**Kick-off: serving robot for rental**

A firm that rents robots to restaurants wants a new one for its fleet: a waitress-shaped robot that carries dishes on one tray from kitchen to table. Its units move between sites every few months, are knocked by chairs and handled by untrained staff. We plan 200 a year, at a works cost of at most €4,500 each.

The tray carries 10 kg. It gives at least 400 x 270 mm of flat floor, 0.75 to 1.0 m up, and comes off for washing. The robot may stand 1.65 m tall and weigh 50 kg, so that two people can lift it into a van. It passes a 700 mm gap and turns round in a 1.1 m aisle.

Laden, it must:
- drive at 0.6 m/s or more, and stop within 0.5 m
- climb and descend ramps of 1 in 12, and stay put on them without power
- cross 5 mm door strips from a standstill
- not tip over on a 10 degree slope with its wheels blocked, whichever way it faces.

Floors are hard and sometimes wet. The robot finds its way without marks on the floor, and stops for people, furniture and stairs. Staff choose the table on the robot itself; the guest sends it back. It has an emergency stop, and one person can wheel it away when it is switched off.

It works an 8-hour shift on one charge, on 24 V at a mean draw of 50 W. It charges overnight from the fleet's 5 A chargers, whose lead ends in a three-pin GX16 plug. It stays indoors; IP20 will do. Battery, electronics and wheels must be changeable without taking the figure apart.

We have our own machining, sheet-metal, welding, printing and paint shops and an assembly hall. Suppliers nearby do castings, forgings, every kind of plastics and rubber moulding, springs, glass, woodwork and circuit boards.

## Design

**What 10 kg held out in front does**

I budget 40 kg for the robot, but the parts add up to about 48.3 kg, so I size for 58.3 kg laden, or 572 N. A ramp of 1 in 12 then pulls with 572 × sin 4.8° = 48 N, and rolling drag adds about 9 N. The harder case is tipping forward. Weight must lie low and aft, and everything high or forward must be light.

**A rigid figure round a steel spine**

Moving arms would add motors and joints only to do what a guest does by lifting a plate. The figure is therefore rigid, and all motion comes from the base. The tray measures 470 x 320, with its floor at 887 and its middle 280 ahead of the figure's axis.

The shells could carry the tray, but 98 N × 260 mm = 25.5 N m would then pass through a plastic waist 190 wide, which creeps. I put a welded steel spine inside, a 40 x 40 x 2 tube. That moment stresses it to about 7 MPa and lowers the tray's middle by about 0.4 mm. The load runs from the tray through an aluminium frame, a 12 mm aluminium stiffener in each arm, 8 mm steel brackets and a yoke to the spine, then down through deck and posts to a 6 mm steel chassis plate. Steel there also puts weight where I want it, and two sawn steel blocks of 1.8 kg each, screwed down over the rear casters, add ballast.

**Front wheels close to the hem**

Two driven wheels in mid-base steer by their difference in speed. Turning about its axle, the robot sweeps a circle of about 945, set by the tray's corners.

Swivel casters in front would be cheapest. With the same clearance to the hem, their contact would trail to 172 ahead of the axis. Laden, the centre of mass lies about 61 ahead and 459 up, so the chassis would tip at atan(111/459) = 13.6°. The drive springs can already tilt it by 10/147, or 4°, which leaves under 10° of slope. Omni wheels need no room to swivel and stand 207 ahead: atan(146/459) = 17.6°, less 3°, leaves 14°. Behind, where the margin is larger, ordinary casters do.

**Driven wheels that follow the floor**

Fixed drive wheels would hang in the air at the foot of a ramp, by 182 × 179/361 × tan 4.8° = 7.6 mm. Each motor therefore sits on a milled swing arm with 10 mm of travel both ways. The spring gives 1.77 N/mm × 30 mm = 53 N. At the wheel that is 53 × 175/125 = 74 N, and the weight of arm and wheel makes it about 110 N.

The pivot lies ahead of the axle and 100 above the floor, so driving presses the tyres down by 100/125 = 0.8 of their pull. On a wet floor (friction 0.3) both pull 0.3 × 220/(1 − 0.24) = 87 N. At full droop they still pull about 60 N, against the ramp's 57 N. A leading arm would unload the tyres just when they pull.

**Hub motors with brakes inside**

A geared motor beside each wheel would need a reducer, bearings and width. I buy 6.5 inch hub motors that contain bearings, encoder and brake. Rated at 6 N m, the pair pulls 12/0.085 = 141 N. At 0.6 m/s they turn at 67 rpm.

The spring-applied brakes give 2 × 2.5/0.085 = 59 N, so they hold the ramp's 48 N without power. A button opens them only while it is held, since a latching one could let the robot roll off down a ramp. It is fed ahead of contactor and power switch, so the robot can be wheeled when it is stopped or off. It sits under the screen, 971 above the floor, where the hand pushes; on the hatch it would lie at 645, too low for that hand.

**Seeing out from under an apron**

A scanner on the head would miss chair legs. It sits in a slot across the front of the gown, with its head 161 to 181 above the floor. This limits the wheels: at full upward travel a 200 mm wheel would reach 110 ahead at a height of 162, where the slot's inner wall stands about 103 ahead. The 170 mm wheel reaches 77.

The scanner sees one level only. Three sonars in the gown look up at seats and table tops, and two more look ahead under the tray. A depth sensor there looks down for feet, sills and stairs. A sonar in the rear door guards short reversing.

**Four large shells at 200 a year**

Injection tools would suit thousands. One of, say, €150,000, spread over 600 robots, costs €250 per shell. Hand-laid glass fibre needs cheap moulds but hours of work on each shell. Rotational moulding in nylon has cheap moulds and little labour, and makes hollow bodies in one piece, so the cost aim settles it. It also scatters in size, and the joints allow for that. The gown hangs between two sponge rings at the waist. At the hem, three forks left in its floor slide on steel tongues, which fix it in plan and leave it free in height. Rubber on the chassis plate's rim takes a knock before the wheels do.

**Metalwork without tools of its own**

Nearly all the metalwork is laser-cut, bent, sawn or turned, because no stamping or casting tool pays back at this volume. Only the swing arms and the touch keys' cases are milled. Dowels set yoke and brackets, since screws in clearance holes wouldn't keep the tray level.

The tray is vacuum-formed ABS on three runners, with a stainless band round it. It drops over four screw heads and lifts off by hand.

**Power, leads and access**

A 24 V, 20 Ah lithium iron phosphate pack lies low at the back: 480 Wh, less a tenth in reserve, over 50 W gives 8.6 hours. One contact of the stop button lies in series with the contactor's coil, so it cuts the drives directly and the brakes close.

Computer, driver, contactor, breaker, converter and control board stand on one upright rack behind the spine, with screws and plugs facing a door or a hatch. Leads to the screen, the release button and the eyes climb the spine. None runs in the arms: the tray's sensors and keys share a junction box, and one cord from it plugs into the gown. Motor leads leave through the axles.

**Building and mending it**

The chassis gets its wheels, ballast and swing arms first, then posts, spine and rack with the electronics. The gown comes down over them. Scanner and hem brackets go in from below, and the battery through the door. Yoke, upper body and arms follow, and the arms are bolted through the screen's opening. Screen, visor, tray and lids come last.

In service the door gives access to battery, computer, driver, contactor and breaker, and the hatch to converter and control board. Wheels and scanner come out from below.

**Check against the brief**

The changes marked "must" below aren't drawn yet, and all of them hold up the model's release.

- Cost: not costed; parts and hours are to be priced against €4,500. Moulded shells, bought drive units and laser-cut metal serve it.
- Payload of 10 kg: met by calculation: 7 MPa in the spine, and 49 × 292/(0.3 × 56 × 8²) = 13 MPa of twist in each shoulder bracket, where S235 bears 135; a loaded run is to be tested.
- Tray: met, with about 450 x 300 flat for 400 x 270, at 887 for 750 to 1,000; it lifts off.
- Height: met, 1,498 of 1,650.
- Mass: about 48.3 kg by estimate, without leads and paint, over my budget. The limit of 50 isn't shown to hold: only 1.7 kg is left for leads, paint, grips, pressure edges, the second stop, two more depth sensors and any larger pack or ballast, and all of it is to be weighed.
- Lifting and knocks: grips for two people must be added to the chassis; knocks by chairs are to be tested.
- Gap and aisle: met as drawn, about 550 wide for 700 and 945 to turn in 1,100. Pressure edges take some of that room: 50 more in front of the tray makes 2 × √(235² + 465²) = 1,042 to turn, so both are to be checked once the edges are chosen.
- Speed: met on the level, 0.6 m/s. Missed on ramps, which are driven at 0.4 m/s so that the brakes can stop the robot in time. Is that enough for the buyer? More would take stronger brakes and wet grip.
- Stopping: 0.26 m at 0.7 m/s², plus 0.06 m of reaction; to be tested. Not shown down a wet ramp, where 53 N of grip faces 48 N of pull: from 0.4 m/s it takes 4.7 J/5 N = 0.9 m, or 0.3 m if the drag is 9 N. The softer tyres below must give 0.45 × 220/1.36 = 73 N.
- Ramp: met, 87 N of wet grip against 57 N to climb. Facing downhill, where braking relieves the tyres, wet grip is 0.3 × 220/1.24 = 53 N against 48 N to hold.
- Door strips of 5 mm: met on dry floors, at most 232 × tan 30° = 134 N against 0.6 × 220/(1 − 0.48) = 254 N of grip. Missed on wet ones from a standstill, where grip ends at 87 N. Softer tyres must raise the wet friction to 0.45, for 0.45 × 220/(1 − 0.36) = 155 N; to be tested, as is their wear.
- Slope of 10 degrees: about 13 by estimate, with the load in the middle of the tray; to be tested. That is over the side, where the wheels stand 126 out: atan(126/459) = 15.3°, less 2°. With the load 110 to one side, about 11 is left. Facing downhill, the rear casters lift earlier, at about 9.
- Finding its way: to be tested.
- Stopping for people, furniture and stairs: missed, as long as the pressure edges and the second depth sensor named below are lacking. The rear sonar sees no stairs, so a third depth sensor must go there. What the sensors see is to be tested.
- Table choice and return: met, by screen and two touch keys.
- Emergency stop: met behind, missed in front. The button is on the back only. A second must go in front, within reach of anyone the robot pushes. Its place at the tray and its leads are to be worked out together with the pressure edge there: a stop needs two poles, and the tray's cord has one free.
- Wheeling by hand: met while the battery has charge. The reserve of 48 Wh feeds the brakes' 12 W for four hours; after that they stay shut. The buyer is to be asked whether that will do; if not, they must open by hand.
- Shift: 8.6 hours at 50 W; the draw is to be tested. Once the pack has lost 8% it falls short, so a larger one must be fitted or its renewal planned.
- Charging: met, 20 Ah/5 A = 4 hours, through a GX16 socket.
- IP20: to be tested.
- Service: met, though work from below needs the robot raised.

The main weak spot is a step that stops the front wheels dead. Tipping takes 572 N × 23 mm = 13 J. The drive springs supply some of it: the tyres press with 220 N at rest and about 150 N at full droop, so (220 + 150)/2 × 10 mm = 2 J, and a dead stop need bring only 11 J. At 0.7 m/s the robot would carry 14 J, so the driver limits it to 0.6 m/s, or 58.3 × 0.6²/2 = 10.5 J. Without the ballast 8 J would do, against 9.8 J at that speed; the ballast costs 4 N of pull on ramps. The margin is thin, and the weight of a pressure edge in front of the tray will take from it; it is to be tested. With the load 75 ahead of the tray's middle, 572 N × 19 mm less 2 J, or 9 J, would do, so ballast or wheelbase must change, unless a sum of the energy lost in the impact clears it. There is no bumper, and safety at stairs rests on the depth sensor. Pressure edges on the hem and in front of the tray, which reaches 170 further, and a second depth sensor must each be able to cut the drives. Their make, their fixing and their way into the contactor's circuit are to be worked out. The brakes then take 10.5/59 = 0.18 m, more than an edge yields, so the force on a person is to be tested.

design.py (build123d, millimetres) builds the pieces and their assembly, and ends with product, the parts list, where each made piece names the folder of its shop programs. Its other words: bodies: what moves as one, the first standing still; joins: how the copies of a body hold; joints: a tree, each at 0 in the pose drawn; stops: copies that meet at the end of a range; rolls: how it runs on the floor; springs: their two ends; cables: drawn only; order: each copy with the way it comes from, and how far; show: about six seconds of the product at work; along: threaded on before the wire is fixed; carries: the load of its use; yearly: how many are made in a year; spec: the ratings, loads, sizes and flows of such a product; drives: what moves each axis; tools: tool points with their payload. Part 1 of 4:

FILE: design.py
"""Waitress-shaped restaurant serving robot: a rigid figure with one tray, on a base with two sprung hub motors, two omni wheels, two casters and a lidar."""

import functools
import math
from bisect import bisect
from itertools import accumulate

from build123d import *


UP = (Align.CENTER, Align.CENTER, Align.MIN)
DOWN = (Align.CENTER, Align.CENTER, Align.MAX)
SIDES = (1, -1)  # the robot's left (+x) and right; it faces -y
CLEAR = {3: 3.4, 4: 4.5, 5: 5.5, 6: 6.6, 8: 9}  # clearance holes, ISO 273 medium
PITCH = {3: 0.5, 4: 0.7, 5: 0.8, 6: 1, 8: 1.25, 10: 1.5}  # ISO 261 coarse
INSERT_HOLE = {3: 4, 4: 6.5}  # for heat-set inserts; the M4 is wider than the holes in hatch and door, which bear on its face
BOND = 0.1  # glue line

# ---- Gown, one shell from hem to waist. Rows: height, half width, front, back, widest line, fullness in front and behind (2 is an ellipse)
BASE_Y = -25  # the base's middle and the drive axle
HEM_Z, WAIST_Z = 25, 875
GOWN_ROWS = [(HEM_Z, 277, -269, 214, BASE_Y, 2.9, 2.9), (150, 260, -257, 201, BASE_Y, 2.9, 2.8), (260, 238, -240, 183, BASE_Y, 2.8, 2.7), (385, 212, -217, 160, BASE_Y, 2.7, 2.6),
             (540, 177, -182, 139, -17, 2.6, 2.5), (690, 142, -145, 116, -9, 2.5, 2.5), (800, 116, -114, 97, -4, 2.4, 2.4), (WAIST_Z, 98, -93, 84, 0, 2.3, 2.3)]
GOWN_WALL = 4
HEM_R, HEM_LIP = 10, 8  # the underside is open inside the lip
HEM_FORKS = [Location((x, y, 0), (0, 0, turn)) for x, y, turn in ((218, -217, 131), (-218, -217, 49), (0, 214, -90))]  # on the hem's outline, x inward
HEM_FORK, HEM_FORK_ROOT, HEM_FORK_PLAY, HEM_FORK_R = (38, 40), 14, 0.4, 4  # reach and width; three forks hold the hem in plan, and let the moulding be larger or smaller
SLOT_Z, SLOT_H, SLOT_DRAFT = 154, 42, 3  # the scanner's slot at its back; it opens outward, so it leaves the mould and sheds spills
SLOT_BACK_Y, SLOT_BACK_R, SLOT_ROOT_R, SLOT_LIP_R = -150, 470, 8, 9
LIDAR_Y, LIDAR_HOLE = -204, 84
GOWN_SONAR_Z, GOWN_SONAR_LEAN, GOWN_SONAR_AT = 328, 11, ((125, -210.5, 21), (0, -226.5, 0), (-125, -210.5, -21))  # x, y and turn; they look up at seats and table tops
TRAY_SOCKET_AT, TRAY_SOCKET_LEAN = (0, -102.5, 835), 16
SONAR_WASHER, SONAR_SQUEEZE = (24, 18, 1.5), 0.3  # rubber, under the nuts on the gown's uneven inside
SEAT_D = 26  # shallow flats under the sonars and the socket
WAIST_Y, GOWN_NECK_D = -2, 116
GASKET, GASKET_GAP = (140, 118, 3), 2  # the gown hangs between two sponge rings, which seal the waist, take up the scatter of its wall and let it follow the hem's brackets

# ---- Service hatch in the gown's back
HATCH_AT, HATCH_LEAN = (0, 102, 645), 9
HATCH_FOOT, HATCH_TOP, HATCH_H, HATCH_R, HATCH_T, HATCH_LAP, RECESS_R = 184, 124, 250, 30, 2, 17, 8
HATCH_PLANE = Plane(HATCH_AT, x_dir=(-1, 0, 0), z_dir=(0, math.cos(math.radians(HATCH_LEAN)), math.sin(math.radians(HATCH_LEAN))))
HATCH_SCREWS = [(s * u, v) for s in SIDES for u, v in ((78, -80), (59, 80))]
HATCH_STOP_V, SPEAKER_U, SPEAKER_V, SPEAKER_STANDOFF = 70, 31, -70, 6
POWER_AT = (20, 0)
GRILLE_RINGS, GRILLE_HOLE = ((0, 1), (6.5, 6), (13, 12), (19.5, 18)), 3  # radius and count

# ---- Door under it, for the battery, the computer and the drive's units; it leans and laps as the hatch does
DOOR_AT, DOOR, DOOR_SCREW_V, CHARGE_AT, REAR_SONAR_AT = (0, 165.4, 252), (200, 396, 26), 160, (-40, 4), (40, 4)
DOOR_SILL_LAP = 10  # the sill lies 10 under the battery's floor
DOOR_PLANE = Plane(DOOR_AT, x_dir=HATCH_PLANE.x_dir, z_dir=HATCH_PLANE.z_dir)
DOOR_SCREWS = [(s * (DOOR[0] - HATCH_LAP) / 2, t * DOOR_SCREW_V) for s in SIDES for t in (-1, 0, 1)]

# ---- Upper body: torso, neck and head in one shell
TORSO_ROWS = [(WAIST_Z, 99, -94, 85, 0, 2.3, 2.3), (890, 101, -96, 86, 0, 2.3, 2.3), (910, 95, -93, 80, 0, 2.3, 2.3), (940, 110, -106, 78, 0, 2.4, 2.7), (972, 130, -125, 79, 0, 2.4, 3), (1010, 144, -142, 81, 0, 2.5, 3.2),
              (1045, 149, -146, 82, 0, 2.5, 3.2), (1090, 150, -126, 83, 0, 2.6, 3.2), (1130, 151, -98, 80, 0, 2.7, 3), (1158, 149, -77, 71, 0, 2.7, 2.7), (1170, 134, -68, 65, 0, 2.4, 2.4), (1178, 93, -60, 58, 0, 2.1, 2.1),
              (1187, 61, -54, 53, 0, 2, 2), (1203, 49, -49, 49, 0, 2, 2), (1226, 49, -49, 49, 0, 2, 2), (1240, 56, -56, 56, 0, 2, 2), (1250, 65, -65, 65, 0, 2, 2), (1264, 72, -72, 72, 0, 2, 2)]
BODY_WALL = 3.5
ARMHOLE_X = 138
HEAD_Z, HEAD_R = 1366, 132
EAR_R, EAR_X, EAR_RISE, EAR_BLEND = 58, 97, 6, 45
VISOR_TOP, VISOR_BOTTOM, VISOR_HALF, VISOR_BOW, VISOR_CORNER = 60, -73, 101, 7, 22  # from the head's middle
VISOR_T, VISOR_SUNK, EYE_HOLE = 2, 0.6, 76
VISOR_R = HEAD_R - VISOR_SUNK + 2 * BOND  # inside
MAGNET, MAGNET_AT, KEEPER = (12, 2), (70, 46), (9, 4.3, 0.8)  # four magnets in the head hold washers on the visor's back, so that a suction cup lifts it off with the eyes' boards
EYE_X, EYE_W, EYE_H, EYE_TIP_R, EYE_RIM = 42, 37, 48, 15, 5
EYE_BACK_Y, EYE_FLOOR_Y, EYE_SCREW_Z, EYE_BOARD = -96, -111, 30, (40, 68, 19)
PAD, PAD_Y, PAD_Z = (190, 144, 14), 92, 1066  # raised for the screen
PAD_CHIN = (140, 56)  # it runs on under the screen, narrowing with the back: width at its foot, and height
SCREEN, SCREEN_T, SCREEN_GLASS, SCREEN_BOX = (176, 124, 8), 10, (154, 86), (80, 60, 16)  # a 7 inch panel
SCREEN_HOLE = 116
RELEASE_AT = (35, -95)  # from the screen's middle; this button opens the brakes while it is held, so that the robot can be wheeled
SCREEN_SCREWS = [(s * 78, v) for s in SIDES for v in (-53, 53)]
SHOULDER_Z, SHOULDER_HOLE, SHOULDER_HOLE_Y = 1076, 88, -13  # in torso and arm, 3.5 clear of the bracket
ARM_SPACER, ARM_SPACER_AT, ARM_SCREW_HOLE = (12, 6), (-20, 1015), 14  # a screw and a spacer hold the arm's flat to its stiffener; the screw's head lies in a hole of the torso
WAIST_PIN_Z, WAIST_PIN_TURNS, WAIST_PIN_HOLE = 890, (-90, 62, 118), 13.5  # the pins' heads lie sunk in the wall

# ---- Arms. Rows from shoulder to fingertips: y and z of the inside of the bend, y and z of its outside, innermost and outermost x
ARM_X, ARM_Z, ARM_LEAN, ARM_WALL, ARM_FULLNESS = 168, 850, 4, 3, 2.2  # the widest plane passes the elbow, and leans in toward the shoulder
ARM_ROWS = [(-29, 1167, -1, 1167, 126, 154), (-43, 1162, 13, 1162, 120, 168), (-56, 1151, 26, 1151, 114, 186), (-65, 1130, 35, 1130, 110, 200), (-68, 1095, 38, 1095, 110, 207), (-65, 1040, 36, 1040, 116, 207),
            (-61, 995, 32, 995, 128, 207), (-58, 955, 29, 952, 140, 206), (-56, 915, 27, 905, 140, 205), (-56, 896, 26, 868, 140, 205), (-59, 886, 17, 833, 140, 205), (-66, 882, -14, 815, 140, 204),
            (-84, 879, -70, 815, 140, 203), (-140, 872, -140, 821, 141, 199), (-215, 870, -215, 831, 143, 194), (-255, 871, -255, 830, 141, 198), (-300, 872, -300, 831, 140, 202), (-340, 872, -340, 839, 142, 197),
            (-358, 870, -358, 847, 149, 188), (-367, 867, -367, 853, 158, 177)]
HAND_LUG_HOLE, HAND_SEAT_L, HAND_SEAT_Z, HAND_SEAT_RAMP = 20, 34, 869, 20  # the shell lies on the stiffener with a flat round each lug
KEEL_GAP, BED_Z, BED_TILT = 1, 838, 3  # resin fills the forearm's floor to this level at the elbow, and the slot round the stiffener; it is poured with the hand hanging down

# ---- Tray; it lifts off to be washed
TRAY_Y, TRAY_Z, TRAY, TRAY_H = -280, 884, (470, 320, 15), 33
TRAY_WALL, TRAY_FLOOR, TRAY_R, TRAY_DRAFT = 3, 2.9, 7, 3  # as formed from 4 mm sheet
BAND_T, BAND_H, BAND_Z, BAND_BOND = 1, 22, 8, 0.15  # the band leans with the wall, and ends above its round foot; its edges are brushed round
BAND_SEAM, BAND_END_R = 0.4, 2
RIB, RIB_H, RIB_PITCH, RIB_COUNT = (26, 3), 0.4, (35, 15), (12, 19)  # every other row is shifted by half a pitch
PANEL, PANEL_X, PANEL_Y, PANEL_Z, PANEL_R = (80, 76, 21), 233, -265, 846, 3  # a touch key under each side; it sends the robot back
PANEL_GLASS, PANEL_POCKET, PANEL_BACK, PANEL_MODULE = (76, 72, 2), (70, 66), 5, (60, 56, 8)
PANEL_SCREW_U, PANEL_PLUG, PANEL_PLUG_HOLE = 18, (8, 20), 10  # an M8 plug on the key's back
LUG_Y, LUG_W = (-160, -300), 14  # the hands' lugs
RUNNER, RUNNER_T, RUNNER_Y, RUNNER_HOLE = (420, 24, 6), 6, (*LUG_Y, -405), 11  # they stiffen the floor, and drop over the heads of the hands' screws
RUNNER_TIP_HOLE = 8  # over the tips of the floor sensor's screws
FRAME_T, FRAME_HALF, FRAME_Y, FRAME_BAR, FRAME_RAIL = 3, 222, (-420, -140), 40, 62
KEY_TAB, SONAR_TAB, SONAR_Y = (60, 50), (36, 40), -344  # bent down from the frame: width and depth
SONAR_X, SONAR_DROP, SONAR_D, SONAR_L, SONAR_FLANGE, SONAR_NUT = 110, 24, 18, 35, (22, 3), (24, 4)  # M18 barrel
JUNCTION_Y, JUNCTION = -225, (80, 34, 18)  # under the frame
JUNCTION_SOCKETS = {"floor": (-29, 0), "left sonar": (-10, 8), "right sonar": (-10, -8), "left key": (9, 8), "right key": (9, -8), "trunk": (29, 0)}
FLOOR_SENSOR, FLOOR_SOCKET = (44, 38, 22), (0, -10)  # it looks down from the frame's front bar at feet, sills and stair edges, to 630 ahead of the hem
FLOOR_LENS_AT, FLOOR_LENS_D = (9, 9), 10
TRAY_SOCKET, TRAY_SOCKET_FLANGE, TRAY_SOCKET_NOSE, TRAY_SOCKET_NUT = (16, 12), (20, 4), (12, 14), (19, 3)  # M12 socket with an M16 body

# ---- Chassis
PLATE_Z, PLATE_T, PLATE_BACK = 70, 6, 186
FLOOR_Z = PLATE_Z + PLATE_T
RIM_GAP, RIM_T, RIM_LIP, RIM_END_Y = 5, 3, 5, 170  # rubber on the plate's rim takes a knock on the gown before lidar or wheels are touched
CASTERS = [(s * 150, 131) for s in SIDES]  # as far back as the hem lets them swivel
BALLAST, BALLAST_SCREW, BALLASTS = (60, 96, 40), 34, [(s * 138, 114) for s in SIDES]  # on the plate over the casters, against tipping forward
OMNI_X, OMNI_Y = 125, -207  # omni wheels have no trail and need no room to swivel, so they stand close to the hem, and are large enough for a door strip
OMNI_BLOCK, OMNI_BLOCK_SCREW = (20, 45, 44), 15
HEM_NOTCH, HEM_BRACKET_AT, HEM_BRACKET_SCREW = (44, 48), (26, 80), (68, 10)  # in from the hem: the gown's forks pass the plate's notches, and a bracket then reaches down into each
HEM_BRACKET_W, HEM_TONGUE, HEM_TONGUE_Z = 36, (18, 12), 19  # the fork may lie 6 higher or lower on the tongue
POSTS = [(s * 92, y) for y in (-85, 100) for s in SIDES]
POST_AF, POST_L, POST_THREAD = 17, 98, 18
DECK_Z, DECK_EDGE, DECK_NOTCH = FLOOR_Z + POST_L, 12, (68, 130, 25)  # the motors' leads pass the notches
DECK_TOP = DECK_Z + PLATE_T
EDGING_T, EDGING_LIP = 1.5, 2.5  # rubber, round the slot that cables pass
SADDLE, SADDLE_WALL, SADDLE_Z = (53, 27, 8), 1.5, (755, 820)  # they hold the cables to the spine
SHEET_T, SHEET_R = 3, 3  # of the small brackets
DOWEL_PLAY = 0.1  # in the second of the two holes

# ---- Drive and suspension
# The arms trail: driving presses the wheels down, and braking, which they relieve, draws the chassis down behind its front wheels.
WHEEL_D, WHEEL_W, WHEEL_X, RIM_D, AXLE_D, AXLE_FLAT = 170, 50, 180, 140, 15, 6  # a 6.5 inch hub motor
SWING_X, SWING_W, SWING_L, SWING_DROP, SWING_BOSS, SWING_RANGE = 128, 32, 125, 15, 12, 4.6
PIVOT_Y, PIVOT_Z, PIVOT_D = BASE_Y - SWING_L, WHEEL_D / 2 + SWING_DROP, 10
NOSE_L, NOSE_Z, NOSE_HOLE, SEAT_DROP = 175, -4, 14, 20  # from the pivot: the spring, the nose's underside, the clamp's face
ROD_Y, ROD_D, ROD_L, ROD_THREAD, ROD_TAP_DEEP = PIVOT_Y + NOSE_L, 10, 124, 34, 14
CAP, CAP_SCREWS = (32, 46, 10), (18, 30)
FORK_T, FORK_INSIDE, FORK_L, FORK_H, FORK_HOLE, FORK_DOWEL, FORK_LEAD_IN = 3, 34.8, 36, 34, (8, 10), (4, 8), 0.5  # screws on one diagonal, dowels on the other
PIN_HEAD, CLIP_GROOVE, CLIP_T = (14, 3), 8, 1  # DIN 6799 size 8
SPRING_D, SPRING_WIRE, SPRING_L, SPRING_FREE, SPRING_COILS = 26, 2.2, 67, 97, 10  # 53 N as fitted, which puts 110 N on the tyre; the seat sets it
SPRING_Z = PIVOT_Z + SWING_BOSS
SPRING_SEAT, SPRING_PILOT = (32, 6), (20, 6)
BUMP, DROOP = (18, 9.5, 46), (20, 9.5, 5)  # rubber stops, tight on the rod: diameter, bore and length
WHEEL_WINDOW, SWING_WINDOW, LEAD_WINDOW = (150, 234, -114, 64), (108, 160, -75, 4), (82, 120, -40, -10)  # x0, x1, y0, y1
OMNI_WINDOW = (OMNI_X - 20, OMNI_X + 22, OMNI_Y - 22, OMNI_Y + 22)
LIGHTENING = [(-60, 60, -142, -96), (-50, 50, -48, 30)]  # ahead of the middle and across it, to keep the weight aft

# ---- Supply and electronics
BATTERY, BATTERY_Y, BATTERY_PLAY = (150, 220, 95), 50, 1  # the play is for the scatter of the pack, which slides out by the door
BATTERY_PAD, BATTERY_PAD_Y = (130, 36, 4.5), (20, 88)  # foam under the deck holds it down
BATTERY_STOP_W, BATTERY_STOP_H, BATTERY_STOP_FOOT, BATTERY_STOP_SCREW, BATTERY_GUIDE_Y = 80, 22, 25, (16, 32), 40
LIDAR_Z, LIDAR_BASE, LIDAR_HEAD, LIDAR_SCREWS, LIDAR_STAND = 128, (70, 32), (72, 20), 36, (60, 50, 24)
LIDAR_ROTOR, LIDAR_WINDOW = (36, 8), (78, 78, 14)  # the lidar and its stand go in through the window in the chassis plate
RACK_T, RACK_Z, RACK_W, RACK_STEP_Z = 3, (186, 710), (164, 116), 450  # an upright plate behind the spine: every unit's screws and plugs face door or hatch
RACK_BAR, RACK_BAR_Z, RACK_SCREW_X = (110, 16, 3), (194, 485, 700), 45
COMPUTER_AT, COMPUTER = (0, 253), (130, 104, 50)  # on the rack, seen from behind
COMPUTER_SOCKETS = {"lidar": (-55, 38), "bus": (-33, 38), "left speaker": (-11, 38), "right speaker": (11, 38), "supply": (33, 38), "screen": (55, 38)}
DRIVER_AT, DRIVER, DRIVER_SOCKETS = (0, 347), (130, 80, 34), {"left motor": (-53, 22), "release": (-37, 22), "bus": (-21, 22), "supply": (0, 22), "right motor": (53, 22)}
CONTACTOR_AT, CONTACTOR, CONTACTOR_SOCKETS = (42, 412), (46, 44, 58), {"in": (-10, 10), "out": (10, 10), "coil": (0, -12)}
BREAKER_AT, BREAKER, BREAKER_SOCKETS = (-39, 412), (52, 46, 36), {"in": (0, -15), "drive": (17, 14), "logic": (0, 14), "release": (-17, 14)}
CONVERTER_AT, CONVERTER, CONVERTER_SOCKETS = (0, 570), (74, 56, 30), {"in": (-22, -18), "computer": (22, -18), "board": (22, 0), "enable": (0, 18)}
SOCKET_SIZE = (12, 10, 4)
EAR, EAR_T = 12, 3  # the units' fixing ears
BOARD_AT, BOARD, BOARD_T, BOARD_SCREWS, BOARD_STANDOFF = (0, 644), (110, 80, 3), 1.6, (96, 70), 10
BOARD_PLUGS = {"supply": (12, -33), "coil": (32, -33), "stop": (4, 34), "left eye": (-30, 34), "right eye": (-18, 34), "tray": (28, 34),
               "left sonar": (-49, 16), "middle sonar": (-49, 0), "right sonar": (-49, -16), "rear sonar": (49, 0), "computer": (-34, -34), "driver": (-22, -34), "battery": (-10, -34)}

# ---- Spine and the arms' stiffeners
SPINE_Y, SPINE_W, SPINE_WALL, SPINE_TOP = -20, 40, 2, 1110
SPINE_HOLE, SPINE_PIN = (SPINE_W + 0.4, SPINE_W + 0.4, 2), (6, 50)  # the hole passes any precision tube to EN 10305-5 (40.3); the waist plate lies on the pin to be welded
WAIST_PLATE_D, WAIST_SLOT, WAIST_SLOT_Y, WAIST_SCREW_R, WAIST_SCREW_TURNS = 140, (54, 22), 20, 50, (-90, 30, 150)
WAIST_RING_D, WAIST_RING_H, WAIST_RING_BORE, WAIST_RING_FLOOR = 144, 23, 87, 8
YOKE, YOKE_T, YOKE_BOLT_Z, YOKE_SCREW = (132, 60, 8), 8, 18, (40, 16)
YOKE_DOWEL, SPINE_DOWEL_X, BRACKET_DOWEL_X = (8, 16), 11, (25, 55)  # dowels keep the tray level: yoke to spine, and in a slot of each shoulder bracket
YOKE_SET_HOLE, SPINE_SLEEVE = 10, (13, 9)  # wide holes set the arms against the moulded body; sleeves keep the bolts from crushing the tube
SLEEVE_HOLE = SPINE_SLEEVE[0] + 0.2
BRACKET_T, BRACKET_R, BRACKET_W, BRACKET_END_X, BRACKET_END_Y, BRACKET_SCREW_Y, BRACKET_SCREW_Z = 8, 10, 56, 14, -38, -20, 8
SHOULDER_DOWEL, SHOULDER_DOWEL_Z = (6, 20), 20  # bracket to stiffener
STIFFENER_T, STIFFENER_Y, STIFFENER_TOP, STIFFENER_EDGE, STIFFENER_END = 12, (-36, 4), 1106, 863, -316
KEEL = [(STIFFENER_Y[1], 829), (-16, 822), (-70, 822), (-140, 827), (-215, 837), (STIFFENER_END, 838)]  # the stiffener's underside, 5 inside the forearm's skin

# ---- Omni wheel, 75 mm, two rows of rollers, bought
OMNI_D, OMNI_W, OMNI_HUB_D = 75, 38, 66
OMNI_ROLLERS, OMNI_ROLLER, OMNI_PIN = 5, (16, 25), 4  # in each row; a roller's diameter and length
OMNI_SLEEVE, OMNI_COLLAR = (15, 10.05, 40), (20, 0.9)  # the bearings' inner rings and their spacer

# ---- Swivel caster, 50 mm, bought
CASTER_D = 50  # wheel diameter
CASTER_W = 20  # tread width
CASTER_H = 70  # total height, floor to plate top
CASTER_PL = 60  # plate length
CASTER_PW = 60  # plate width
CASTER_PT = 2  # plate thickness
CASTER_HX = 48  # bolt holes apart, along the plate's length
CASTER_HY = 48  # bolt holes apart, along its width
CASTER_HOLE = 6.2  # bolt hole
CASTER_OFF = 23  # axle behind the swivel axis
CASTER_HUB = 25  # hub length, between the fork's legs
CASTER_AXLE = 6  # axle bolt
CASTER_T = 2  # fork sheet thickness
CASTER_RACE = 40  # diameter of the swivel bearing
CASTER_RH = 8  # height of the swivel bearing

# ---- Flanged bush, bought
BUSH_BORE = 10  # shaft diameter
BUSH_OD = 12  # housing bore
BUSH_L = 10  # length in all, flange included
BUSH_FLANGE = 18  # flange diameter
BUSH_T = 1  # flange thickness
BUSH_CH = 0.8  # length of the lead-in outside

# ---- Shoulder screws, ISO 7379, bought
# Shoulder h8 and its length; thread and its length, neck included; neck and its length; head and its height; hexagon socket and its depth
WAIST_PIN = ((8, 16), (6, 11), (4.58, 2.6), (13, 5.5), (4, 3.3))
OMNI_AXLE = ((10, 40), (8, 13), (6.25, 2.8), (16, 7), (5, 4.2))
SHOULDER_RELIEF = 2  # grinding relief under the head, where the shoulder doesn't guide

# ---- Emergency stop button, bought
STOP_D = 22  # threaded body in the hole
STOP_COLLAR = 29.5  # collar diameter
STOP_COLLAR_H = 11  # collar height
STOP_HEAD = 40  # mushroom head diameter
STOP_HEAD_H = 19  # head height
STOP_RISE = 39  # head's top above the panel
STOP_TRAVEL = 5  # travel to the latch
STOP_PANEL = 2  # panel thickness that it is drawn for
STOP_MAX_PANEL = 5  # thickest panel
STOP_NUT = 29  # fixing ring diameter
STOP_NUT_H = 6  # fixing ring height
STOP_DEEP = 47  # depth behind the panel's front
STOP_BLOCK_W = 10  # width of one contact block
STOP_BLOCK_L = 38  # length of the contact blocks
STOP_BLOCKS = 2  # contact blocks side by side
STOP_SCREW = 5.5  # head of a terminal screw, turned from behind

# ---- Power button and brake release button, bought
POWER_BARREL = 19  # barrel thread, major diameter
POWER_HEAD = 22  # head diameter
POWER_HEAD_H = 2  # head height
POWER_BUTTON = 14.5  # button diameter
POWER_RAISE = 0.3  # how far the button stands above the head
POWER_TRAVEL = 2.5  # button travel
POWER_THREAD_L = 16  # threaded length behind the panel's front
POWER_DEPTH = 30  # depth behind the panel's front, without the tabs
POWER_TABS = [[-4.75, 0], [0, 0], [4.75, 0], [0, -4.75], [0, 4.75]]  # tabs' places, x and y
POWER_TAB_L = 7  # tab length
POWER_NUT = 22  # nut across flats
POWER_PANEL = 2  # panel thickness for which the nut is drawn
POWER_RING = [16.9]  # diameter of the light ring, on lit sizes

# ---- Charge socket GX16, bought
CHARGE_RING = 3  # pins on the circle
CHARGE_PC = 7.6  # pins' circle
CHARGE_PIND = 2  # pin diameter
CHARGE_THREAD = 16  # thread, pitch 1 mm
CHARGE_FRONT = 11.5  # from the panel's back to the front end
CHARGE_FLANGE = 19  # flange diameter
CHARGE_FT = 2.5  # flange thickness
CHARGE_REAR = 16  # diameter behind the flange
CHARGE_BACK = 7.5  # from the panel's back to the insert's end
CHARGE_CUP = 4.5  # length of the solder cups
CHARGE_L = 23.5  # length overall
CHARGE_INSIDE = 13.2  # bore for the plug
CHARGE_NUT = 18  # nut across flats
CHARGE_NUTT = 2  # nut thickness

# ---- Loudspeaker, bought
SPEAKER_W = 52  # frame's width, both ways
SPEAKER_DEEP = 32  # depth behind the flange
SPEAKER_CUT = 48  # cut-out
SPEAKER_PITCH = 42  # between the screw holes, both ways
SPEAKER_HOLE = 3.4  # screw hole
SPEAKER_TRAY = 18  # basket depth
SPEAKER_MAG = 40  # magnet diameter
SPEAKER_MAG_T = 8  # magnet thickness
SPEAKER_MAG_ID = 20  # magnet's hole
SPEAKER_PLATE = 3  # thickness of each steel plate at the magnet


# ======== Sculpted bodies ========

def curve(rows, steps):
    """Gives the row at any distance along rows that lie these steps apart, on curves that never overshoot them."""
    rates = [[(v - u) / h for u, v in zip(a, b)] for a, b, h in zip(rows, rows[1:], steps)]
    slopes = [rates[0], *([2 * p * q / (p + q) if p * q > 0 else 0 for p, q in zip(a, b)] for a, b in zip(rates, rates[1:])), rates[-1]]
    run = [0, *accumulate(steps)]

    def row_at(s):
        k = min(max(bisect(run, s) - 1, 0), len(steps) - 1)
        h, t = steps[k], (s - run[k]) / steps[k]
        return [(1 + 2 * t) * (1 - t) ** 2 * a + t * (1 - t) ** 2 * h * p + t * t * (3 - 2 * t) * b + t * t * (t - 1) * h * q for a, b, p, q in zip(rows[k], rows[k + 1], slopes[k], slopes[k + 1])]
    return row_at


def even(rows, count):
    """So many rows at even steps."""
    steps = [math.hypot(b[0] - a[0], max(abs(v - u) for u, v in zip(a[1:], b[1:]))) for a, b in zip(rows, rows[1:])]
    row_at = curve(rows, steps)
    return [row_at(sum(steps) * k / (count - 1)) for k in range(count)]


def oval(centre, spokes, fullness, count, start=0.5):
    """Points round a section. spokes: from its centre to its four extremes, in turn; fullness: of the first two quarters and of the others."""
    points = []
    for k in range(count):
        turn = 2 * math.pi * (k + start) / count - math.pi / 2
        c, s = math.cos(turn), math.sin(turn)
        n = fullness[s < 0]
        points.append(centre + (spokes[0 if c > 0 else 2] * abs(c) + spokes[1 if s > 0 else 3] * abs(s)) / (abs(c) ** n + abs(s) ** n) ** (1 / n))
    return points


def trunk_section(z, half, front, back, widest, *fullness, count=28, start=0.5):
    return oval(Vector(0, widest, z), (Vector(half, 0), Vector(0, front - widest), Vector(-half, 0), Vector(0, back - widest)), fullness, count, start)


def arm_middle(y, z):
    return Vector(ARM_X - (z - ARM_Z) * math.tan(math.radians(ARM_LEAN)), y, z)


def arm_section(y0, z0, y1, z1, inner, outer):
    centre = arm_middle((y0 + y1) / 2, (z0 + z1) / 2)
    spoke = arm_middle(y0, z0) - centre
    return oval(centre, (spoke, Vector(outer - centre.X, 0), -spoke, Vector(inner - centre.X, 0)), (ARM_FULLNESS, ARM_FULLNESS), 28)


def inset(sections, wall):
    """The sections of the room inside a shell of even wall."""
    last, out = len(sections) - 1, []
    middles = [sum(points, Vector()) / len(points) for points in sections]
    for i, (points, middle) in enumerate(zip(sections, middles)):
        normals = [(sections[min(i + 1, last)][k] - sections[max(i - 1, 0)][k]).cross(points[(k + 1) % len(points)] - points[k - 1]).normalized() for k in range(len(points))]
        depth = math.copysign(wall, sum(n.dot(p - middle) for n, p in zip(normals, points)))
        moved = [p - n * depth for p, n in zip(points, normals)]
        if i in (0, last):  # the ends stay flat
            axis = (points[0] - middle).cross(points[len(points) // 4] - middle).normalized()
            lift = math.copysign(wall, axis.dot(middles[1 if i == 0 else i - 1] - middle))
            moved = [q + axis * (lift - (q - middle).dot(axis)) for q in moved]
        out.append(moved)
    return out


def lofted(sections, wall):
    return Solid.make_loft([Wire([Edge.make_spline(points, periodic=True, parameters=list(range(len(points) + 1)))]) for points in inset(sections, wall)])


def gown_row(z):
    return curve(GOWN_ROWS, [b[0] - a[0] for a, b in zip(GOWN_ROWS, GOWN_ROWS[1:])])(z - HEM_Z)


def gown_plan(z, margin):
    """The gown's outline at a height, drawn in by a margin, in twelve arcs."""
    points = [Vector(p.X, p.Y) for p in trunk_section(*gown_row(z), count=24, start=0)]
    points = [p + (after - before).normalized().cross(Vector(0, 0, margin)) for before, p, after in zip(points[-1:] + points, points, points[1:] + points)]
    with BuildSketch() as outline:
        with BuildLine():
            for k in range(0, len(points), 2):
                ThreePointArc(points[k - 2], points[k - 1], points[k])
        make_face()
    return outline.sketch


def hatch_outline(grow=0):
    with BuildSketch() as outline:
        Polygon((-HATCH_FOOT / 2, -HATCH_H / 2), (HATCH_FOOT / 2, -HATCH_H / 2), (HATCH_TOP / 2, HATCH_H / 2), (-HATCH_TOP / 2, HATCH_H / 2), align=None)
        fillet(outline.vertices(), HATCH_R)
        if grow:
            offset(amount=grow)
    return outline.sketch


def door_outline(grow=0):
    with BuildSketch() as outline:
        RectangleRounded(DOOR[0] + 2 * grow, DOOR[1] + 2 * grow, DOOR[2] + grow)
    return outline.sketch


def door_opening():
    with BuildSketch() as outline:
        with Locations((0, (DOOR_SILL_LAP - HATCH_LAP) / 2)):
            RectangleRounded(DOOR[0] - 2 * HATCH_LAP, DOOR[1] - HATCH_LAP - DOOR_SILL_LAP, DOOR[2] - HATCH_LAP)
    return outline.sketch


def hem_opening():
    """What is cut out of the gown's floor: all but the lip and three forks."""
    lip, (reach, width) = gown_plan(HEM_Z, HEM_LIP), HEM_FORK
    with BuildSketch() as opening:
        add(lip)
        with Locations(*HEM_FORKS):
            Rectangle(2 * reach, width, mode=Mode.SUBTRACT)
        with Locations(*[fork * Pos(HEM_FORK_ROOT + reach / 2, 0) for fork in HEM_FORKS]):
            Rectangle(reach, HEM_TONGUE[1] + HEM_FORK_PLAY)
        fillet([v for v in opening.vertices() if any(math.dist((v.X, v.Y), tuple(fork.position)[:2]) < 1.2 * reach for fork in HEM_FORKS)], HEM_FORK_R)
    return opening.sketch


def visor_outline(grow=0):
    """Straight at the brow; its sides and its chin bow out."""
    half, top, bottom = VISOR_HALF + grow, VISOR_TOP + grow, VISOR_BOTTOM - grow
    x, z = half - VISOR_BOW, bottom + VISOR_BOW
    with BuildSketch() as outline:
        with BuildLine():
            Line((x, top), (-x, top))
            ThreePointArc((-x, top), (-half, (top + z) / 2), (-x, z))
            ThreePointArc((-x, z), (0, bottom), (x, z))
            ThreePointArc((x, z), (half, (top + z) / 2), (x, top))
        make_face()
        fillet(outline.vertices(), VISOR_CORNER + grow)
    return outline.sketch


def pad_outline(grow=0):
    side = [(PAD_CHIN[0] / 2, -PAD[1] / 2 - PAD_CHIN[1]), (PAD[0] / 2, -PAD[1] / 2), (PAD[0] / 2, PAD[1] / 2)]
    with BuildSketch() as outline:
        Polygon(*side, *[(-x, y) for x, y in reversed(side)], align=None)
        fillet(outline.vertices(), PAD[2])
        if grow:
            offset(amount=grow)
    return outline.sketch


def eye_outline(grow=0):
    """An upright oval of four arcs."""
    tip = EYE_H / 2 - EYE_TIP_R
    flank = (tip ** 2 + EYE_W ** 2 / 4 - EYE_TIP_R ** 2) / (EYE_W - 2 * EYE_TIP_R)
    way = Vector(flank - EYE_W / 2, tip).normalized() * (EYE_TIP_R + grow)
    x, y = way.X, tip + way.Y
    with BuildSketch() as outline:
        with BuildLine():
            for s in SIDES:
                ThreePointArc((s * x, y), (s * (EYE_W / 2 + grow), 0), (s * x, -y))
                ThreePointArc((x, s * y), (0, s * (EYE_H / 2 + grow)), (-x, s * y))
        make_face()
    return outline.sketch


def ball(radius):
    """A sphere with its seam at the back."""
    return Sphere(radius, rotation=(0, 0, 80), mode=Mode.PRIVATE)


# ======== Shells ========

GOWN_SONARS = [Location((x, y, GOWN_SONAR_Z), (0, 0, turn)) * Rot(90 - GOWN_SONAR_LEAN, 0, 0) for x, y, turn in GOWN_SONAR_AT]
TRAY_SOCKET_PLACE = Location(TRAY_SOCKET_AT, (90 - TRAY_SOCKET_LEAN, 0, 0))
MAGNET_WAYS = [Vector(s * MAGNET_AT[0], -math.sqrt(VISOR_R ** 2 - MAGNET_AT[0] ** 2 - MAGNET_AT[1] ** 2), t * MAGNET_AT[1]) / VISOR_R for s in SIDES for t in SIDES]  # from the head's middle
MAGNET_HOLE = MAGNET[0] + 2 * BOND
GOWN_HOLES = [(place, SONAR_D + 0.5) for place in GOWN_SONARS] + [(TRAY_SOCKET_PLACE, TRAY_SOCKET[0] + 0.5)]


@functools.cache
def gown_body(wall=0):
    reach, flank = 200, wall * math.tan(math.pi / 8)
    with BuildPart() as slot:
        with BuildSketch(Plane.YZ) as section:
            with Locations((-SLOT_BACK_R - reach / 2, SLOT_Z + SLOT_H / 2)):
                Trapezoid(SLOT_H + 2 * reach * math.tan(math.radians(SLOT_DRAFT)), reach, 90 - SLOT_DRAFT, rotation=-90)
            fillet(section.vertices(), SLOT_ROOT_R)
            if wall:
                offset(amount=wall)
        revolve(axis=Axis.Z, revolution_arc=100)
    with BuildPart() as body:
        add(lofted([trunk_section(*gown_row(HEM_Z - 8 + (WAIST_Z - HEM_Z + 16) * k / 12)) for k in range(13)], wall))
        split(bisect_by=Plane.XY.offset(HEM_Z + wall))
        split(bisect_by=Plane.XY.offset(WAIST_Z - wall), keep=Keep.BOTTOM)
        fillet(body.edges().sort_by(Axis.Z)[0], HEM_R - wall)
        add(Location((0, SLOT_BACK_Y + SLOT_BACK_R, 0), (0, 0, -50)) * slot.part, mode=Mode.SUBTRACT)
        fillet([e for e in body.edges().filter_by(GeomType.BSPLINE) if e.center().Y < 0 and abs(e.center().Z - SLOT_Z - SLOT_H / 2) < SLOT_H], SLOT_LIP_R - wall)
        for plane, outline in ((DOOR_PLANE, door_outline), (HATCH_PLANE, hatch_outline)):  # their recesses
            extrude(plane.offset(-wall) * outline(1 + flank), amount=26, taper=-45, mode=Mode.SUBTRACT)
            fillet(body.edges(Select.NEW), RECESS_R - wall)
        with Locations(*[place * Pos(0, 0, -wall) for place, _ in GOWN_HOLES]):
            Cone(SEAT_D / 2 + flank, SEAT_D / 2 + flank + 4, 4, align=UP, mode=Mode.SUBTRACT)
    return body.part


def make_gown():
    through = GOWN_WALL + 3
    with BuildPart() as gown:
        add(gown_body())
        add(gown_body(GOWN_WALL), mode=Mode.SUBTRACT)
        extrude(Plane.XY.offset(HEM_Z) * hem_opening(), amount=through, both=True, mode=Mode.SUBTRACT)
        with Locations((0, WAIST_Y, WAIST_Z)):
            Hole(GOWN_NECK_D / 2, through)
        with Locations((0, LIDAR_Y, SLOT_Z)):
            Hole(LIDAR_HOLE / 2, 2 * through)
        for place, diameter in GOWN_HOLES:
            with Locations(place):
                Hole(diameter / 2, through)
        for plane, opening, screws in ((DOOR_PLANE, door_opening(), DOOR_SCREWS), (HATCH_PLANE, hatch_outline(-HATCH_LAP), HATCH_SCREWS)):
            extrude(plane * opening, amount=through, both=True, mode=Mode.SUBTRACT)
            with Locations(*[plane.location * Pos(u, v) for u, v in screws]):
                Hole(INSERT_HOLE[4] / 2, through)
    return gown.part


@functools.cache
def head_body(wall=0):
    with BuildPart() as head:
        Sphere(HEAD_R - wall, rotation=(45, 90, 0))
        for s in SIDES:
            with Locations((s * EAR_X, 0, EAR_RISE)):
                Sphere(EAR_R - wall, rotation=(0, 0, 90 + s * 90))
        fillet([e for e in head.edges() if abs(e.center().X) > EAR_X], EAR_BLEND + wall)
        if not wall:
            with BuildPart(mode=Mode.SUBTRACT):  # the visor's rebate
                extrude(Plane.XZ * visor_outline(0.3), amount=2 * HEAD_R, dir=(0, -1, 0))
                Sphere(HEAD_R - VISOR_SUNK, rotation=(0, 90, 0), mode=Mode.SUBTRACT)
    return head.part


@functools.cache
def upper_body(wall=0):
    rows = even([(WAIST_Z - 6, 97, -92, 84, *TORSO_ROWS[0][4:]), *TORSO_ROWS], 46)
    with BuildPart() as body:
        add(lofted([trunk_section(*row) for row in rows], wall))
        with Locations((0, 0, WAIST_Z + wall)):
            Box(2 * (ARMHOLE_X - wall), 400, 500, align=UP, mode=Mode.INTERSECT)
        with BuildPart() as pad:
            with BuildSketch(Plane((0, PAD_Y - wall, PAD_Z), x_dir=(1, 0, 0), z_dir=(0, -1, 0))):
                add(pad_outline(-wall))
            extrude(amount=50, taper=-12)
            fillet(pad.edges().group_by(Axis.Y)[-1], 5 - wall)
        fillet(body.edges(Select.NEW), 4 + wall)
        add(Pos(0, 0, HEAD_Z) * head_body(wall))
    return body.part


def make_upper_body():
    with BuildPart() as shell:
        add(upper_body())
        add(upper_body(BODY_WALL), mode=Mode.SUBTRACT)
        with Locations((0, WAIST_Y, WAIST_Z)):
            Hole(WAIST_RING_D / 2 + 0.5, BODY_WALL + 3)
        with BuildSketch(Plane((0, -40, HEAD_Z), x_dir=(1, 0, 0), z_dir=(0, -1, 0))):  # behind the visor, for the eyes' lamps
            with GridLocations(2 * EYE_X, 0, 2, 1):
                Circle(EYE_HOLE / 2)
        extrude(amount=HEAD_R, mode=Mode.SUBTRACT)
        with BuildSketch(Plane((0, PAD_Y, PAD_Z), x_dir=(1, 0, 0), z_dir=(0, -1, 0))):
            Circle(SCREEN_HOLE / 2)
            with Locations(*SCREEN_SCREWS):
                Circle(INSERT_HOLE[3] / 2)
            with Locations(RELEASE_AT):
                Circle(19.2 / 2)
        extrude(amount=BODY_WALL + 2, both=True, mode=Mode.SUBTRACT)
        with BuildSketch(*[Plane.YZ.offset(s * ARMHOLE_X) for s in SIDES]):
            with Locations((SHOULDER_HOLE_Y, SHOULDER_Z)):
                Circle(SHOULDER_HOLE / 2)
            with Locations(ARM_SPACER_AT):
                Circle(ARM_SCREW_HOLE / 2)
        extrude(amount=BODY_WALL + 3, both=True, mode=Mode.SUBTRACT)
        with Locations(*[Plane(Vector(0, 0, HEAD_Z) + way * HEAD_R, z_dir=way) for way in MAGNET_WAYS]):
            Hole(MAGNET_HOLE / 2, BODY_WALL + 3)
        for turn in WAIST_PIN_TURNS:
            with Locations(Location((0, WAIST_Y, WAIST_PIN_Z), (0, 0, turn)) * Rot(0, 90, 0)):
                Cylinder(WAIST_PIN_HOLE / 2, WAIST_RING_D, align=UP, mode=Mode.SUBTRACT)
    return shell.part


@functools.cache
def arm_body(wall=0):
    """The left arm, lofted round through the lines that run from its shoulder to its fingertips."""
    lines = [Wire([Edge.make_spline(points, parameters=list(range(len(points))))]) for points in zip(*inset([arm_section(*row) for row in even(ARM_ROWS, 60)], wall))]
    skin, rise = Shell.make_loft(lines + lines[:1]), 8
    with BuildPart() as body:
        add(Solid(Shell([*skin.faces(), *[Face(Wire([end])) for end in skin.edges() if end.is_closed]])))
        split(bisect_by=Plane.YZ.offset(ARMHOLE_X + wall))
        with BuildSketch(Plane.YZ.offset(ARM_X)):  # the flats round the lugs
            with Locations(*[(y, HAND_SEAT_Z - wall) for y in LUG_Y]):
                Trapezoid(HAND_SEAT_L + wall + 2 * rise / math.tan(math.radians(HAND_SEAT_RAMP)), rise, HAND_SEAT_RAMP, rotation=180, align=(Align.CENTER, Align.MAX))
        extrude(amount=40, both=True, mode=Mode.SUBTRACT)
    return body.part


ARM_HOLES = (((SHOULDER_HOLE_Y, SHOULDER_Z), SHOULDER_HOLE), (ARM_SPACER_AT, CLEAR[6]))  # the second is wide for M5, as the arm is moulded


def keel_slot():
    with BuildSketch() as slot:
        with Locations((ARM_X, (STIFFENER_Y[1] + STIFFENER_END) / 2)):
            RectangleRounded(STIFFENER_T + 2 * KEEL_GAP, STIFFENER_Y[1] - STIFFENER_END + 6, 4)
    return slot.sketch


@functools.cache
def make_left_arm():
    with BuildPart() as arm:
        add(arm_body())
        add(arm_body(ARM_WALL), mode=Mode.SUBTRACT)
        for at, diameter in ARM_HOLES:
            with Locations(Location((ARMHOLE_X, *at), (0, -90, 0))):
                Hole(diameter / 2, ARM_WALL + 3)
        extrude(Plane.XY.offset(ARM_Z - 6) * keel_slot(), amount=40, dir=(0, 0, -1), mode=Mode.SUBTRACT)  # the stiffener goes in from below
        with Locations(*[(ARM_X, y, HAND_SEAT_Z) for y in LUG_Y]):
            Hole(HAND_LUG_HOLE / 2, ARM_WALL + 3)
    return arm.part


def make_right_arm():
    return mirror(make_left_arm(), Plane.YZ)


@functools.cache
def make_left_bed():
    """Resin, poured in at the shoulder with the slot taped: it laps the stiffener's faces by about 15, and closes the slot flush."""
    with BuildPart() as bed:
        add(arm_body(ARM_WALL + 2 * BOND))  # inside the primer
        extrude(Plane.XY.offset(ARM_Z - 6) * keel_slot(), amount=40, dir=(0, 0, -1))
        split(bisect_by=Plane(Location((0, 0, BED_Z), (-BED_TILT, 0, 0))), keep=Keep.BOTTOM)
        add(arm_body(), mode=Mode.INTERSECT)
        extrude(Plane.YZ.offset(ARM_X) * Pos(0, ARM_Z) * stiffener_outline(), amount=STIFFENER_T / 2, both=True, mode=Mode.SUBTRACT)
    return bed.part


def make_right_bed():
    return mirror(make_left_bed(), Plane.YZ)


def make_magnet():
    with BuildPart() as magnet:
        Cylinder(MAGNET[0] / 2, MAGNET[1], align=UP)
        chamfer(magnet.edges().filter_by(GeomType.CIRCLE), 0.2)
    return magnet.part


def make_visor():
    with BuildPart() as visor:
        add(ball(VISOR_R + VISOR_T))
        add(ball(VISOR_R), mode=Mode.SUBTRACT)
        with BuildSketch(Plane.XZ):
            add(visor_outline())
            with GridLocations(2 * EYE_X, 0, 2, 1):
                add(eye_outline(), mode=Mode.SUBTRACT)
        extrude(amount=2 * HEAD_R, mode=Mode.INTERSECT)
    return visor.part


def make_eye_ring():
    """The light guide of the left eye, about the head's middle; turned over, it is the right one."""
    back = Plane((EYE_X, EYE_BACK_Y, 0), x_dir=(1, 0, 0), z_dir=(0, -1, 0))
    with BuildPart() as ring:
        with BuildSketch(back):  # lamp chamber, bonded behind the visor
            add(eye_outline(2))
            SlotCenterToCenter(2 * EYE_SCREW_Z, 7, rotation=90)
        extrude(amount=40)
        add(ball(VISOR_R - BOND), mode=Mode.INTERSECT)
        extrude(back * eye_outline(-BOND), amount=40, dir=(0, -1, 0))
        add(ball(VISOR_R + VISOR_T), mode=Mode.INTERSECT)
        extrude(back * eye_outline(-0.5), amount=EYE_BACK_Y - EYE_FLOOR_Y - 3, dir=(0, -1, 0), mode=Mode.SUBTRACT)
        extrude(back.offset(EYE_BACK_Y - EYE_FLOOR_Y) * eye_outline(-EYE_RIM), amount=40, dir=(0, -1, 0), mode=Mode.SUBTRACT)
        with BuildSketch(back):
            with GridLocations(0, 2 * EYE_SCREW_Z, 1, 2):
                Circle(0.9)  # pilots for 2.2 tapping screws
        extrude(amount=8, mode=Mode.SUBTRACT)
    return ring.part


def make_eye_mask():
    """Shades the middle of the light guide, so that only its rim glows."""
    with BuildPart() as mask:
        with BuildSketch(Plane((EYE_X, EYE_FLOOR_Y, 0), x_dir=(1, 0, 0), z_dir=(0, -1, 0))):
            add(eye_outline(-EYE_RIM - BOND))
        extrude(amount=30)
        add(ball(VISOR_R + VISOR_T), mode=Mode.INTERSECT)
    return mask.part


def make_hatch():
    with BuildPart() as hatch:
        with BuildSketch():
            add(hatch_outline())
            with Locations(*HATCH_SCREWS):
                Circle(CLEAR[5] / 2, mode=Mode.SUBTRACT)  # wide for M4, as the gown is moulded
            with Locations((0, HATCH_STOP_V)):
                Circle(22.3 / 2, mode=Mode.SUBTRACT)  # IEC 60947-5-1, D22
            with Locations(POWER_AT):
                Circle(19.2 / 2, mode=Mode.SUBTRACT)
            with Locations(*[(s * SPEAKER_U, SPEAKER_V) for s in SIDES]):
                for radius, count in GRILLE_RINGS:
                    with PolarLocations(radius, count):
                        Circle(GRILLE_HOLE / 2, mode=Mode.SUBTRACT)
                with GridLocations(SPEAKER_PITCH, SPEAKER_PITCH, 2, 2):
                    Circle(STANDOFF_D / 2, mode=Mode.SUBTRACT)
        extrude(amount=HATCH_T)
    return hatch.part


def make_door():
    with BuildPart() as door:
        with BuildSketch():
            add(door_outline())
            with Locations(*DOOR_SCREWS):
                Circle(CLEAR[5] / 2, mode=Mode.SUBTRACT)  # wide for M4, as the gown is moulded
            with Locations(CHARGE_AT):
                Circle(CHARGE_THREAD / 2 + 0.1, mode=Mode.SUBTRACT)  # GX16
            with Locations(REAR_SONAR_AT):
                Circle(SONAR_D / 2 + 0.25, mode=Mode.SUBTRACT)
        extrude(amount=HATCH_T)
    return door.part


def make_eye_board():
    with BuildPart() as board:
        with BuildSketch():
            RectangleRounded(*EYE_BOARD)
            with GridLocations(0, 2 * EYE_SCREW_Z, 1, 2):
                Circle(1.25, mode=Mode.SUBTRACT)
        extrude(amount=BOARD_T)
    return board.part


def make_control_board():
    with BuildPart() as board:
        with BuildSketch():
            RectangleRounded(*BOARD)
            with GridLocations(*BOARD_SCREWS, 2, 2):
                Circle(1.6, mode=Mode.SUBTRACT)
        extrude(amount=BOARD_T)
    return board.part


# ======== Bent strips. Each is its middle line in XZ, its width, thickness, inside radius, corner radius and holes (centre, axis, diameter) ========

def hat(width, height, foot):
    """The middle line of a bridge with two feet; width and height are those under it."""
    x, m = (width + SHEET_T) / 2, SHEET_T / 2
    return [(-x - foot, m), (-x, m), (-x, height + m), (x, height + m), (x, m), (x + foot, m)]


STAND_SCREW_X, STAND_SCREW_Y = LIDAR_STAND[0] / 2 + LIDAR_STAND[2] - 5, 16
FORK_X = (FORK_INSIDE + FORK_T) / 2

FORK_SCREWS, FORK_DOWELS = ([(s * FORK_HOLE[0], s * t * FORK_HOLE[1]) for s in SIDES] for t in SIDES)
BRACKET_X, BRACKET_Y = ARM_X - STIFFENER_T / 2, SPINE_Y + SPINE_W / 2 + YOKE_T + BRACKET_T  # its outer corner
STAND_Z = PLATE_Z - SHEET_T  # its feet lie under the plate, so the lidar comes out downward
STAND = (hat(LIDAR_STAND[0], LIDAR_Z - STAND_Z - SHEET_T, LIDAR_STAND[2] + 1), LIDAR_STAND[1], SHEET_T, SHEET_R, 3,
         [((s * STAND_SCREW_X, y, 0), "Z", CLEAR[5]) for s in SIDES for y in (-STAND_SCREW_Y, STAND_SCREW_Y)] + [((s * LIDAR_SCREWS / 2, t * LIDAR_SCREWS / 2, LIDAR_Z - STAND_Z), "Z", CLEAR[3]) for s in SIDES for t in SIDES])
BATTERY_STOP = ([(SHEET_T / 2, BATTERY_STOP_H), (SHEET_T / 2, SHEET_T / 2), (BATTERY_STOP_FOOT, SHEET_T / 2)], BATTERY_STOP_W, SHEET_T, SHEET_R, 3,
                [((BATTERY_STOP_SCREW[0], s * BATTERY_STOP_SCREW[1], 0), "Z", CLEAR[5]) for s in SIDES])
FORK = ([(-FORK_X, FORK_H), (-FORK_X, FORK_T / 2), (FORK_X, FORK_T / 2), (FORK_X, FORK_H)], FORK_L, FORK_T, FORK_T, 6,
        [((x, y, 0), "Z", d) for places, d in ((FORK_SCREWS, CLEAR[6]), (FORK_DOWELS, FORK_DOWEL[0] + DOWEL_PLAY)) for x, y in places])
BRACKET = ([(BRACKET_END_X - BRACKET_X, BRACKET_T / 2), (-BRACKET_T / 2, BRACKET_T / 2), (-BRACKET_T / 2, BRACKET_Y - BRACKET_END_Y)], BRACKET_W, BRACKET_T, BRACKET_R, 10,
           [((YOKE_SCREW[0] - BRACKET_X, s * YOKE_SCREW[1], 0), "Z", YOKE_SET_HOLE) for s in SIDES]
           + [((0, s * z, BRACKET_Y - BRACKET_SCREW_Y), "X", d) for s in SIDES for z, d in ((BRACKET_SCREW_Z, CLEAR[8]), (SHOULDER_DOWEL_Z, SHOULDER_DOWEL[0] + DOWEL_PLAY))])
HEM_DROP = PLATE_Z - HEM_TONGUE_Z  # x runs up from the tongue's tip, and z inward
HEM_BRACKET = ([(0, SHEET_T / 2), (HEM_DROP - SHEET_T / 2, SHEET_T / 2), (HEM_DROP - SHEET_T / 2, HEM_BRACKET_AT[1] - HEM_BRACKET_AT[0])], HEM_BRACKET_W, SHEET_T, SHEET_R, 3,
               [((HEM_DROP, s * HEM_BRACKET_SCREW[1], HEM_BRACKET_SCREW[0] - HEM_BRACKET_AT[0]), "X", CLEAR[6]) for s in SIDES])


def bent(line, width, thickness, radius, corner, holes):
    with BuildPart() as strip:
        with BuildSketch(Plane.XZ):
            with BuildLine():
                FilletPolyline(*line, radius=radius + thickness / 2)
            trace(line_width=thickness)
        extrude(amount=width / 2, both=True)
        if corner:
            fillet([e for e in strip.edges() if any(math.dist((e.center().X, e.center().Z), end) < 0.01 for end in (line[0], line[-1]))], corner)
        for centre, axis, diameter in holes:
            with Locations(Location(centre, (0, 90 * (axis == "X"), 0))):
                Hole(diameter / 2, thickness + 0.5)
    return strip.part


def make_battery_stop():
    return bent(*BATTERY_STOP)


def make_lidar_stand():
    return bent(*STAND)


def bracket_slot():
    """It slides onto the yoke's two dowels; its mouth is flared."""
    width, mouth = YOKE_DOWEL[0] + 2 * DOWEL_PLAY, BRACKET_END_X - BRACKET_X
    with BuildSketch() as slot:
        with Locations((mouth, 0)):
            SlotCenterToCenter(2 * (BRACKET_DOWEL_X[1] + 3 - BRACKET_END_X), width)
            RegularPolygon(width / 2 + 1.5, 4)
    return slot.sketch


def make_shoulder_bracket():
    with BuildPart() as bracket:
        add(bent(*BRACKET))
        extrude(bracket_slot(), amount=BRACKET_T + 1, both=True, mode=Mode.SUBTRACT)
    return bracket.part


def hem_shoulders():
    """What is cut away beside the tongue."""
    length, width = HEM_TONGUE
    with BuildSketch() as cut:
        Polygon((-1, -HEM_BRACKET_W), (length + HEM_BRACKET_W - width / 2, -HEM_BRACKET_W), (length, -width / 2), (length, width / 2), (length + HEM_BRACKET_W - width / 2, HEM_BRACKET_W), (-1, HEM_BRACKET_W), align=None)
        with Locations((length, 0)):
            RectangleRounded(2 * length, width, 3, mode=Mode.SUBTRACT)
    return cut.sketch


def make_hem_bracket():
    with BuildPart() as bracket:
        add(bent(*HEM_BRACKET))
        extrude(hem_shoulders(), amount=SHEET_T + 1, both=True, mode=Mode.SUBTRACT)
    return bracket.part


def make_pivot_fork():
    with BuildPart() as fork:
        add(bent(*FORK))
        with Locations(Location((FORK_X + FORK_T / 2, 0, PIVOT_Z - FLOOR_Z), (0, 90, 0))):
            CounterSinkHole(PIVOT_D / 2, PIVOT_D / 2 + FORK_LEAD_IN, counter_sink_angle=90)  # H7, reamed in line
    return fork.part


# ======== Chassis ========

def grid(centre, pitch):
    return [(centre[0] + s * pitch[0] / 2, centre[1] + t * pitch[1] / 2) for s in SIDES for t in SIDES]


def ear_holes(centre, size):
    """Where a unit is screwed down, left and right of it: four holes for a large one, two for a small one."""
    if size[1] > 5 * EAR:
        return grid(centre, (size[0] + EAR, size[1] - 2 * EAR))
    return [(centre[0] + s * (size[0] + EAR) / 2, centre[1]) for s in SIDES]


def moved(places, points):
    """These points in plan, at each of the places."""
    return [tuple(round(v, 3) for v in (place * Pos(*point)).position)[:2] for place in places for point in points]


OMNI_BLOCK_X = OMNI_X - OMNI_SLEEVE[2] / 2 - OMNI_BLOCK[0] / 2
OMNI_SCREWS = [(s * OMNI_BLOCK_X, OMNI_Y + t * OMNI_BLOCK_SCREW) for s in SIDES for t in SIDES]
HEM_SCREWS = moved(HEM_FORKS, [(HEM_BRACKET_SCREW[0], s * HEM_BRACKET_SCREW[1]) for s in SIDES])
FORKS = [Location((s * SWING_X, PIVOT_Y, FLOOR_Z), (0, 0, 90 - s * 90)) for s in SIDES]
BATTERY_HALF = [(size + BATTERY_PLAY) / 2 for size in BATTERY[:2]]
BATTERY_STOPS = [Location((x, y, FLOOR_Z), (0, 0, turn)) for x, y, turn in (
    (0, BATTERY_Y - BATTERY_HALF[1], -90), (BATTERY_HALF[0], BATTERY_GUIDE_Y, 0), (-BATTERY_HALF[0], BATTERY_GUIDE_Y, 180), (0, BATTERY_Y + BATTERY_HALF[1], 90))]  # the last one, at the door, lets the pack out
CASTER_SCREWS = [at for caster in CASTERS for at in grid(caster, (CASTER_HX, CASTER_HY))]
BALLAST_SCREWS = [(x, y + t * BALLAST_SCREW) for x, y in BALLASTS for t in SIDES]
STOP_SCREWS = moved(BATTERY_STOPS, [centre[:2] for centre, _, _ in BATTERY_STOP[-1]])
STAND_SCREWS = grid((0, LIDAR_Y), (2 * STAND_SCREW_X, 2 * STAND_SCREW_Y))
RODS = [(s * SWING_X, ROD_Y) for s in SIDES]
CHASSIS_TAPS, CHASSIS_REAMED = {6: CASTER_SCREWS + BALLAST_SCREWS + OMNI_SCREWS + HEM_SCREWS + moved(FORKS, FORK_SCREWS), 5: STOP_SCREWS + STAND_SCREWS}, {FORK_DOWEL[0]: moved(FORKS, FORK_DOWELS)}
UNIT_SCREWS = [at for centre, size in ((COMPUTER_AT, COMPUTER), (DRIVER_AT, DRIVER), (CONTACTOR_AT, CONTACTOR), (BREAKER_AT, BREAKER), (CONVERTER_AT, CONVERTER)) for at in ear_holes(centre, size)]
RACK_SCREWS, RACK_BAR_TAPS = [(s * RACK_SCREW_X, z) for z in RACK_BAR_Z for s in SIDES], {5: [(s * RACK_SCREW_X, 0) for s in SIDES]}
WAIST_SCREWS = [(WAIST_SCREW_R * math.cos(math.radians(a)), WAIST_SCREW_R * math.sin(math.radians(a))) for a in WAIST_SCREW_TURNS]
WAIST_PLATE_TAPS = {6: WAIST_SCREWS}
YOKE_TAPS, YOKE_REAMED = {8: grid((0, 0), (2 * YOKE_SCREW[0], 2 * YOKE_SCREW[1]))}, {YOKE_DOWEL[0]: [(s * x, 0) for x in (SPINE_DOWEL_X, *BRACKET_DOWEL_X) for s in SIDES]}
RIM_MARGIN = GOWN_WALL + RIM_GAP + RIM_T  # from the gown's outside to the plate


def plate(outline, thickness, *tables):
    """Each table gives the places of tapped or reamed (H7) holes by their size."""
    with BuildPart() as part:
        extrude(outline, amount=thickness, dir=(0, 0, 1))
        for size, places in [row for table in tables for row in table.items()]:
            with Locations(*places):
                Hole(size / 2)
    return part.part


def windows(boxes, radius):
    with BuildSketch() as window:
        for x0, x1, y0, y1 in boxes:
            with Locations(((x0 + x1) / 2, (y0 + y1) / 2)):
                Rectangle(x1 - x0, y1 - y0)
        fillet(window.vertices(), radius)
    return window.sketch
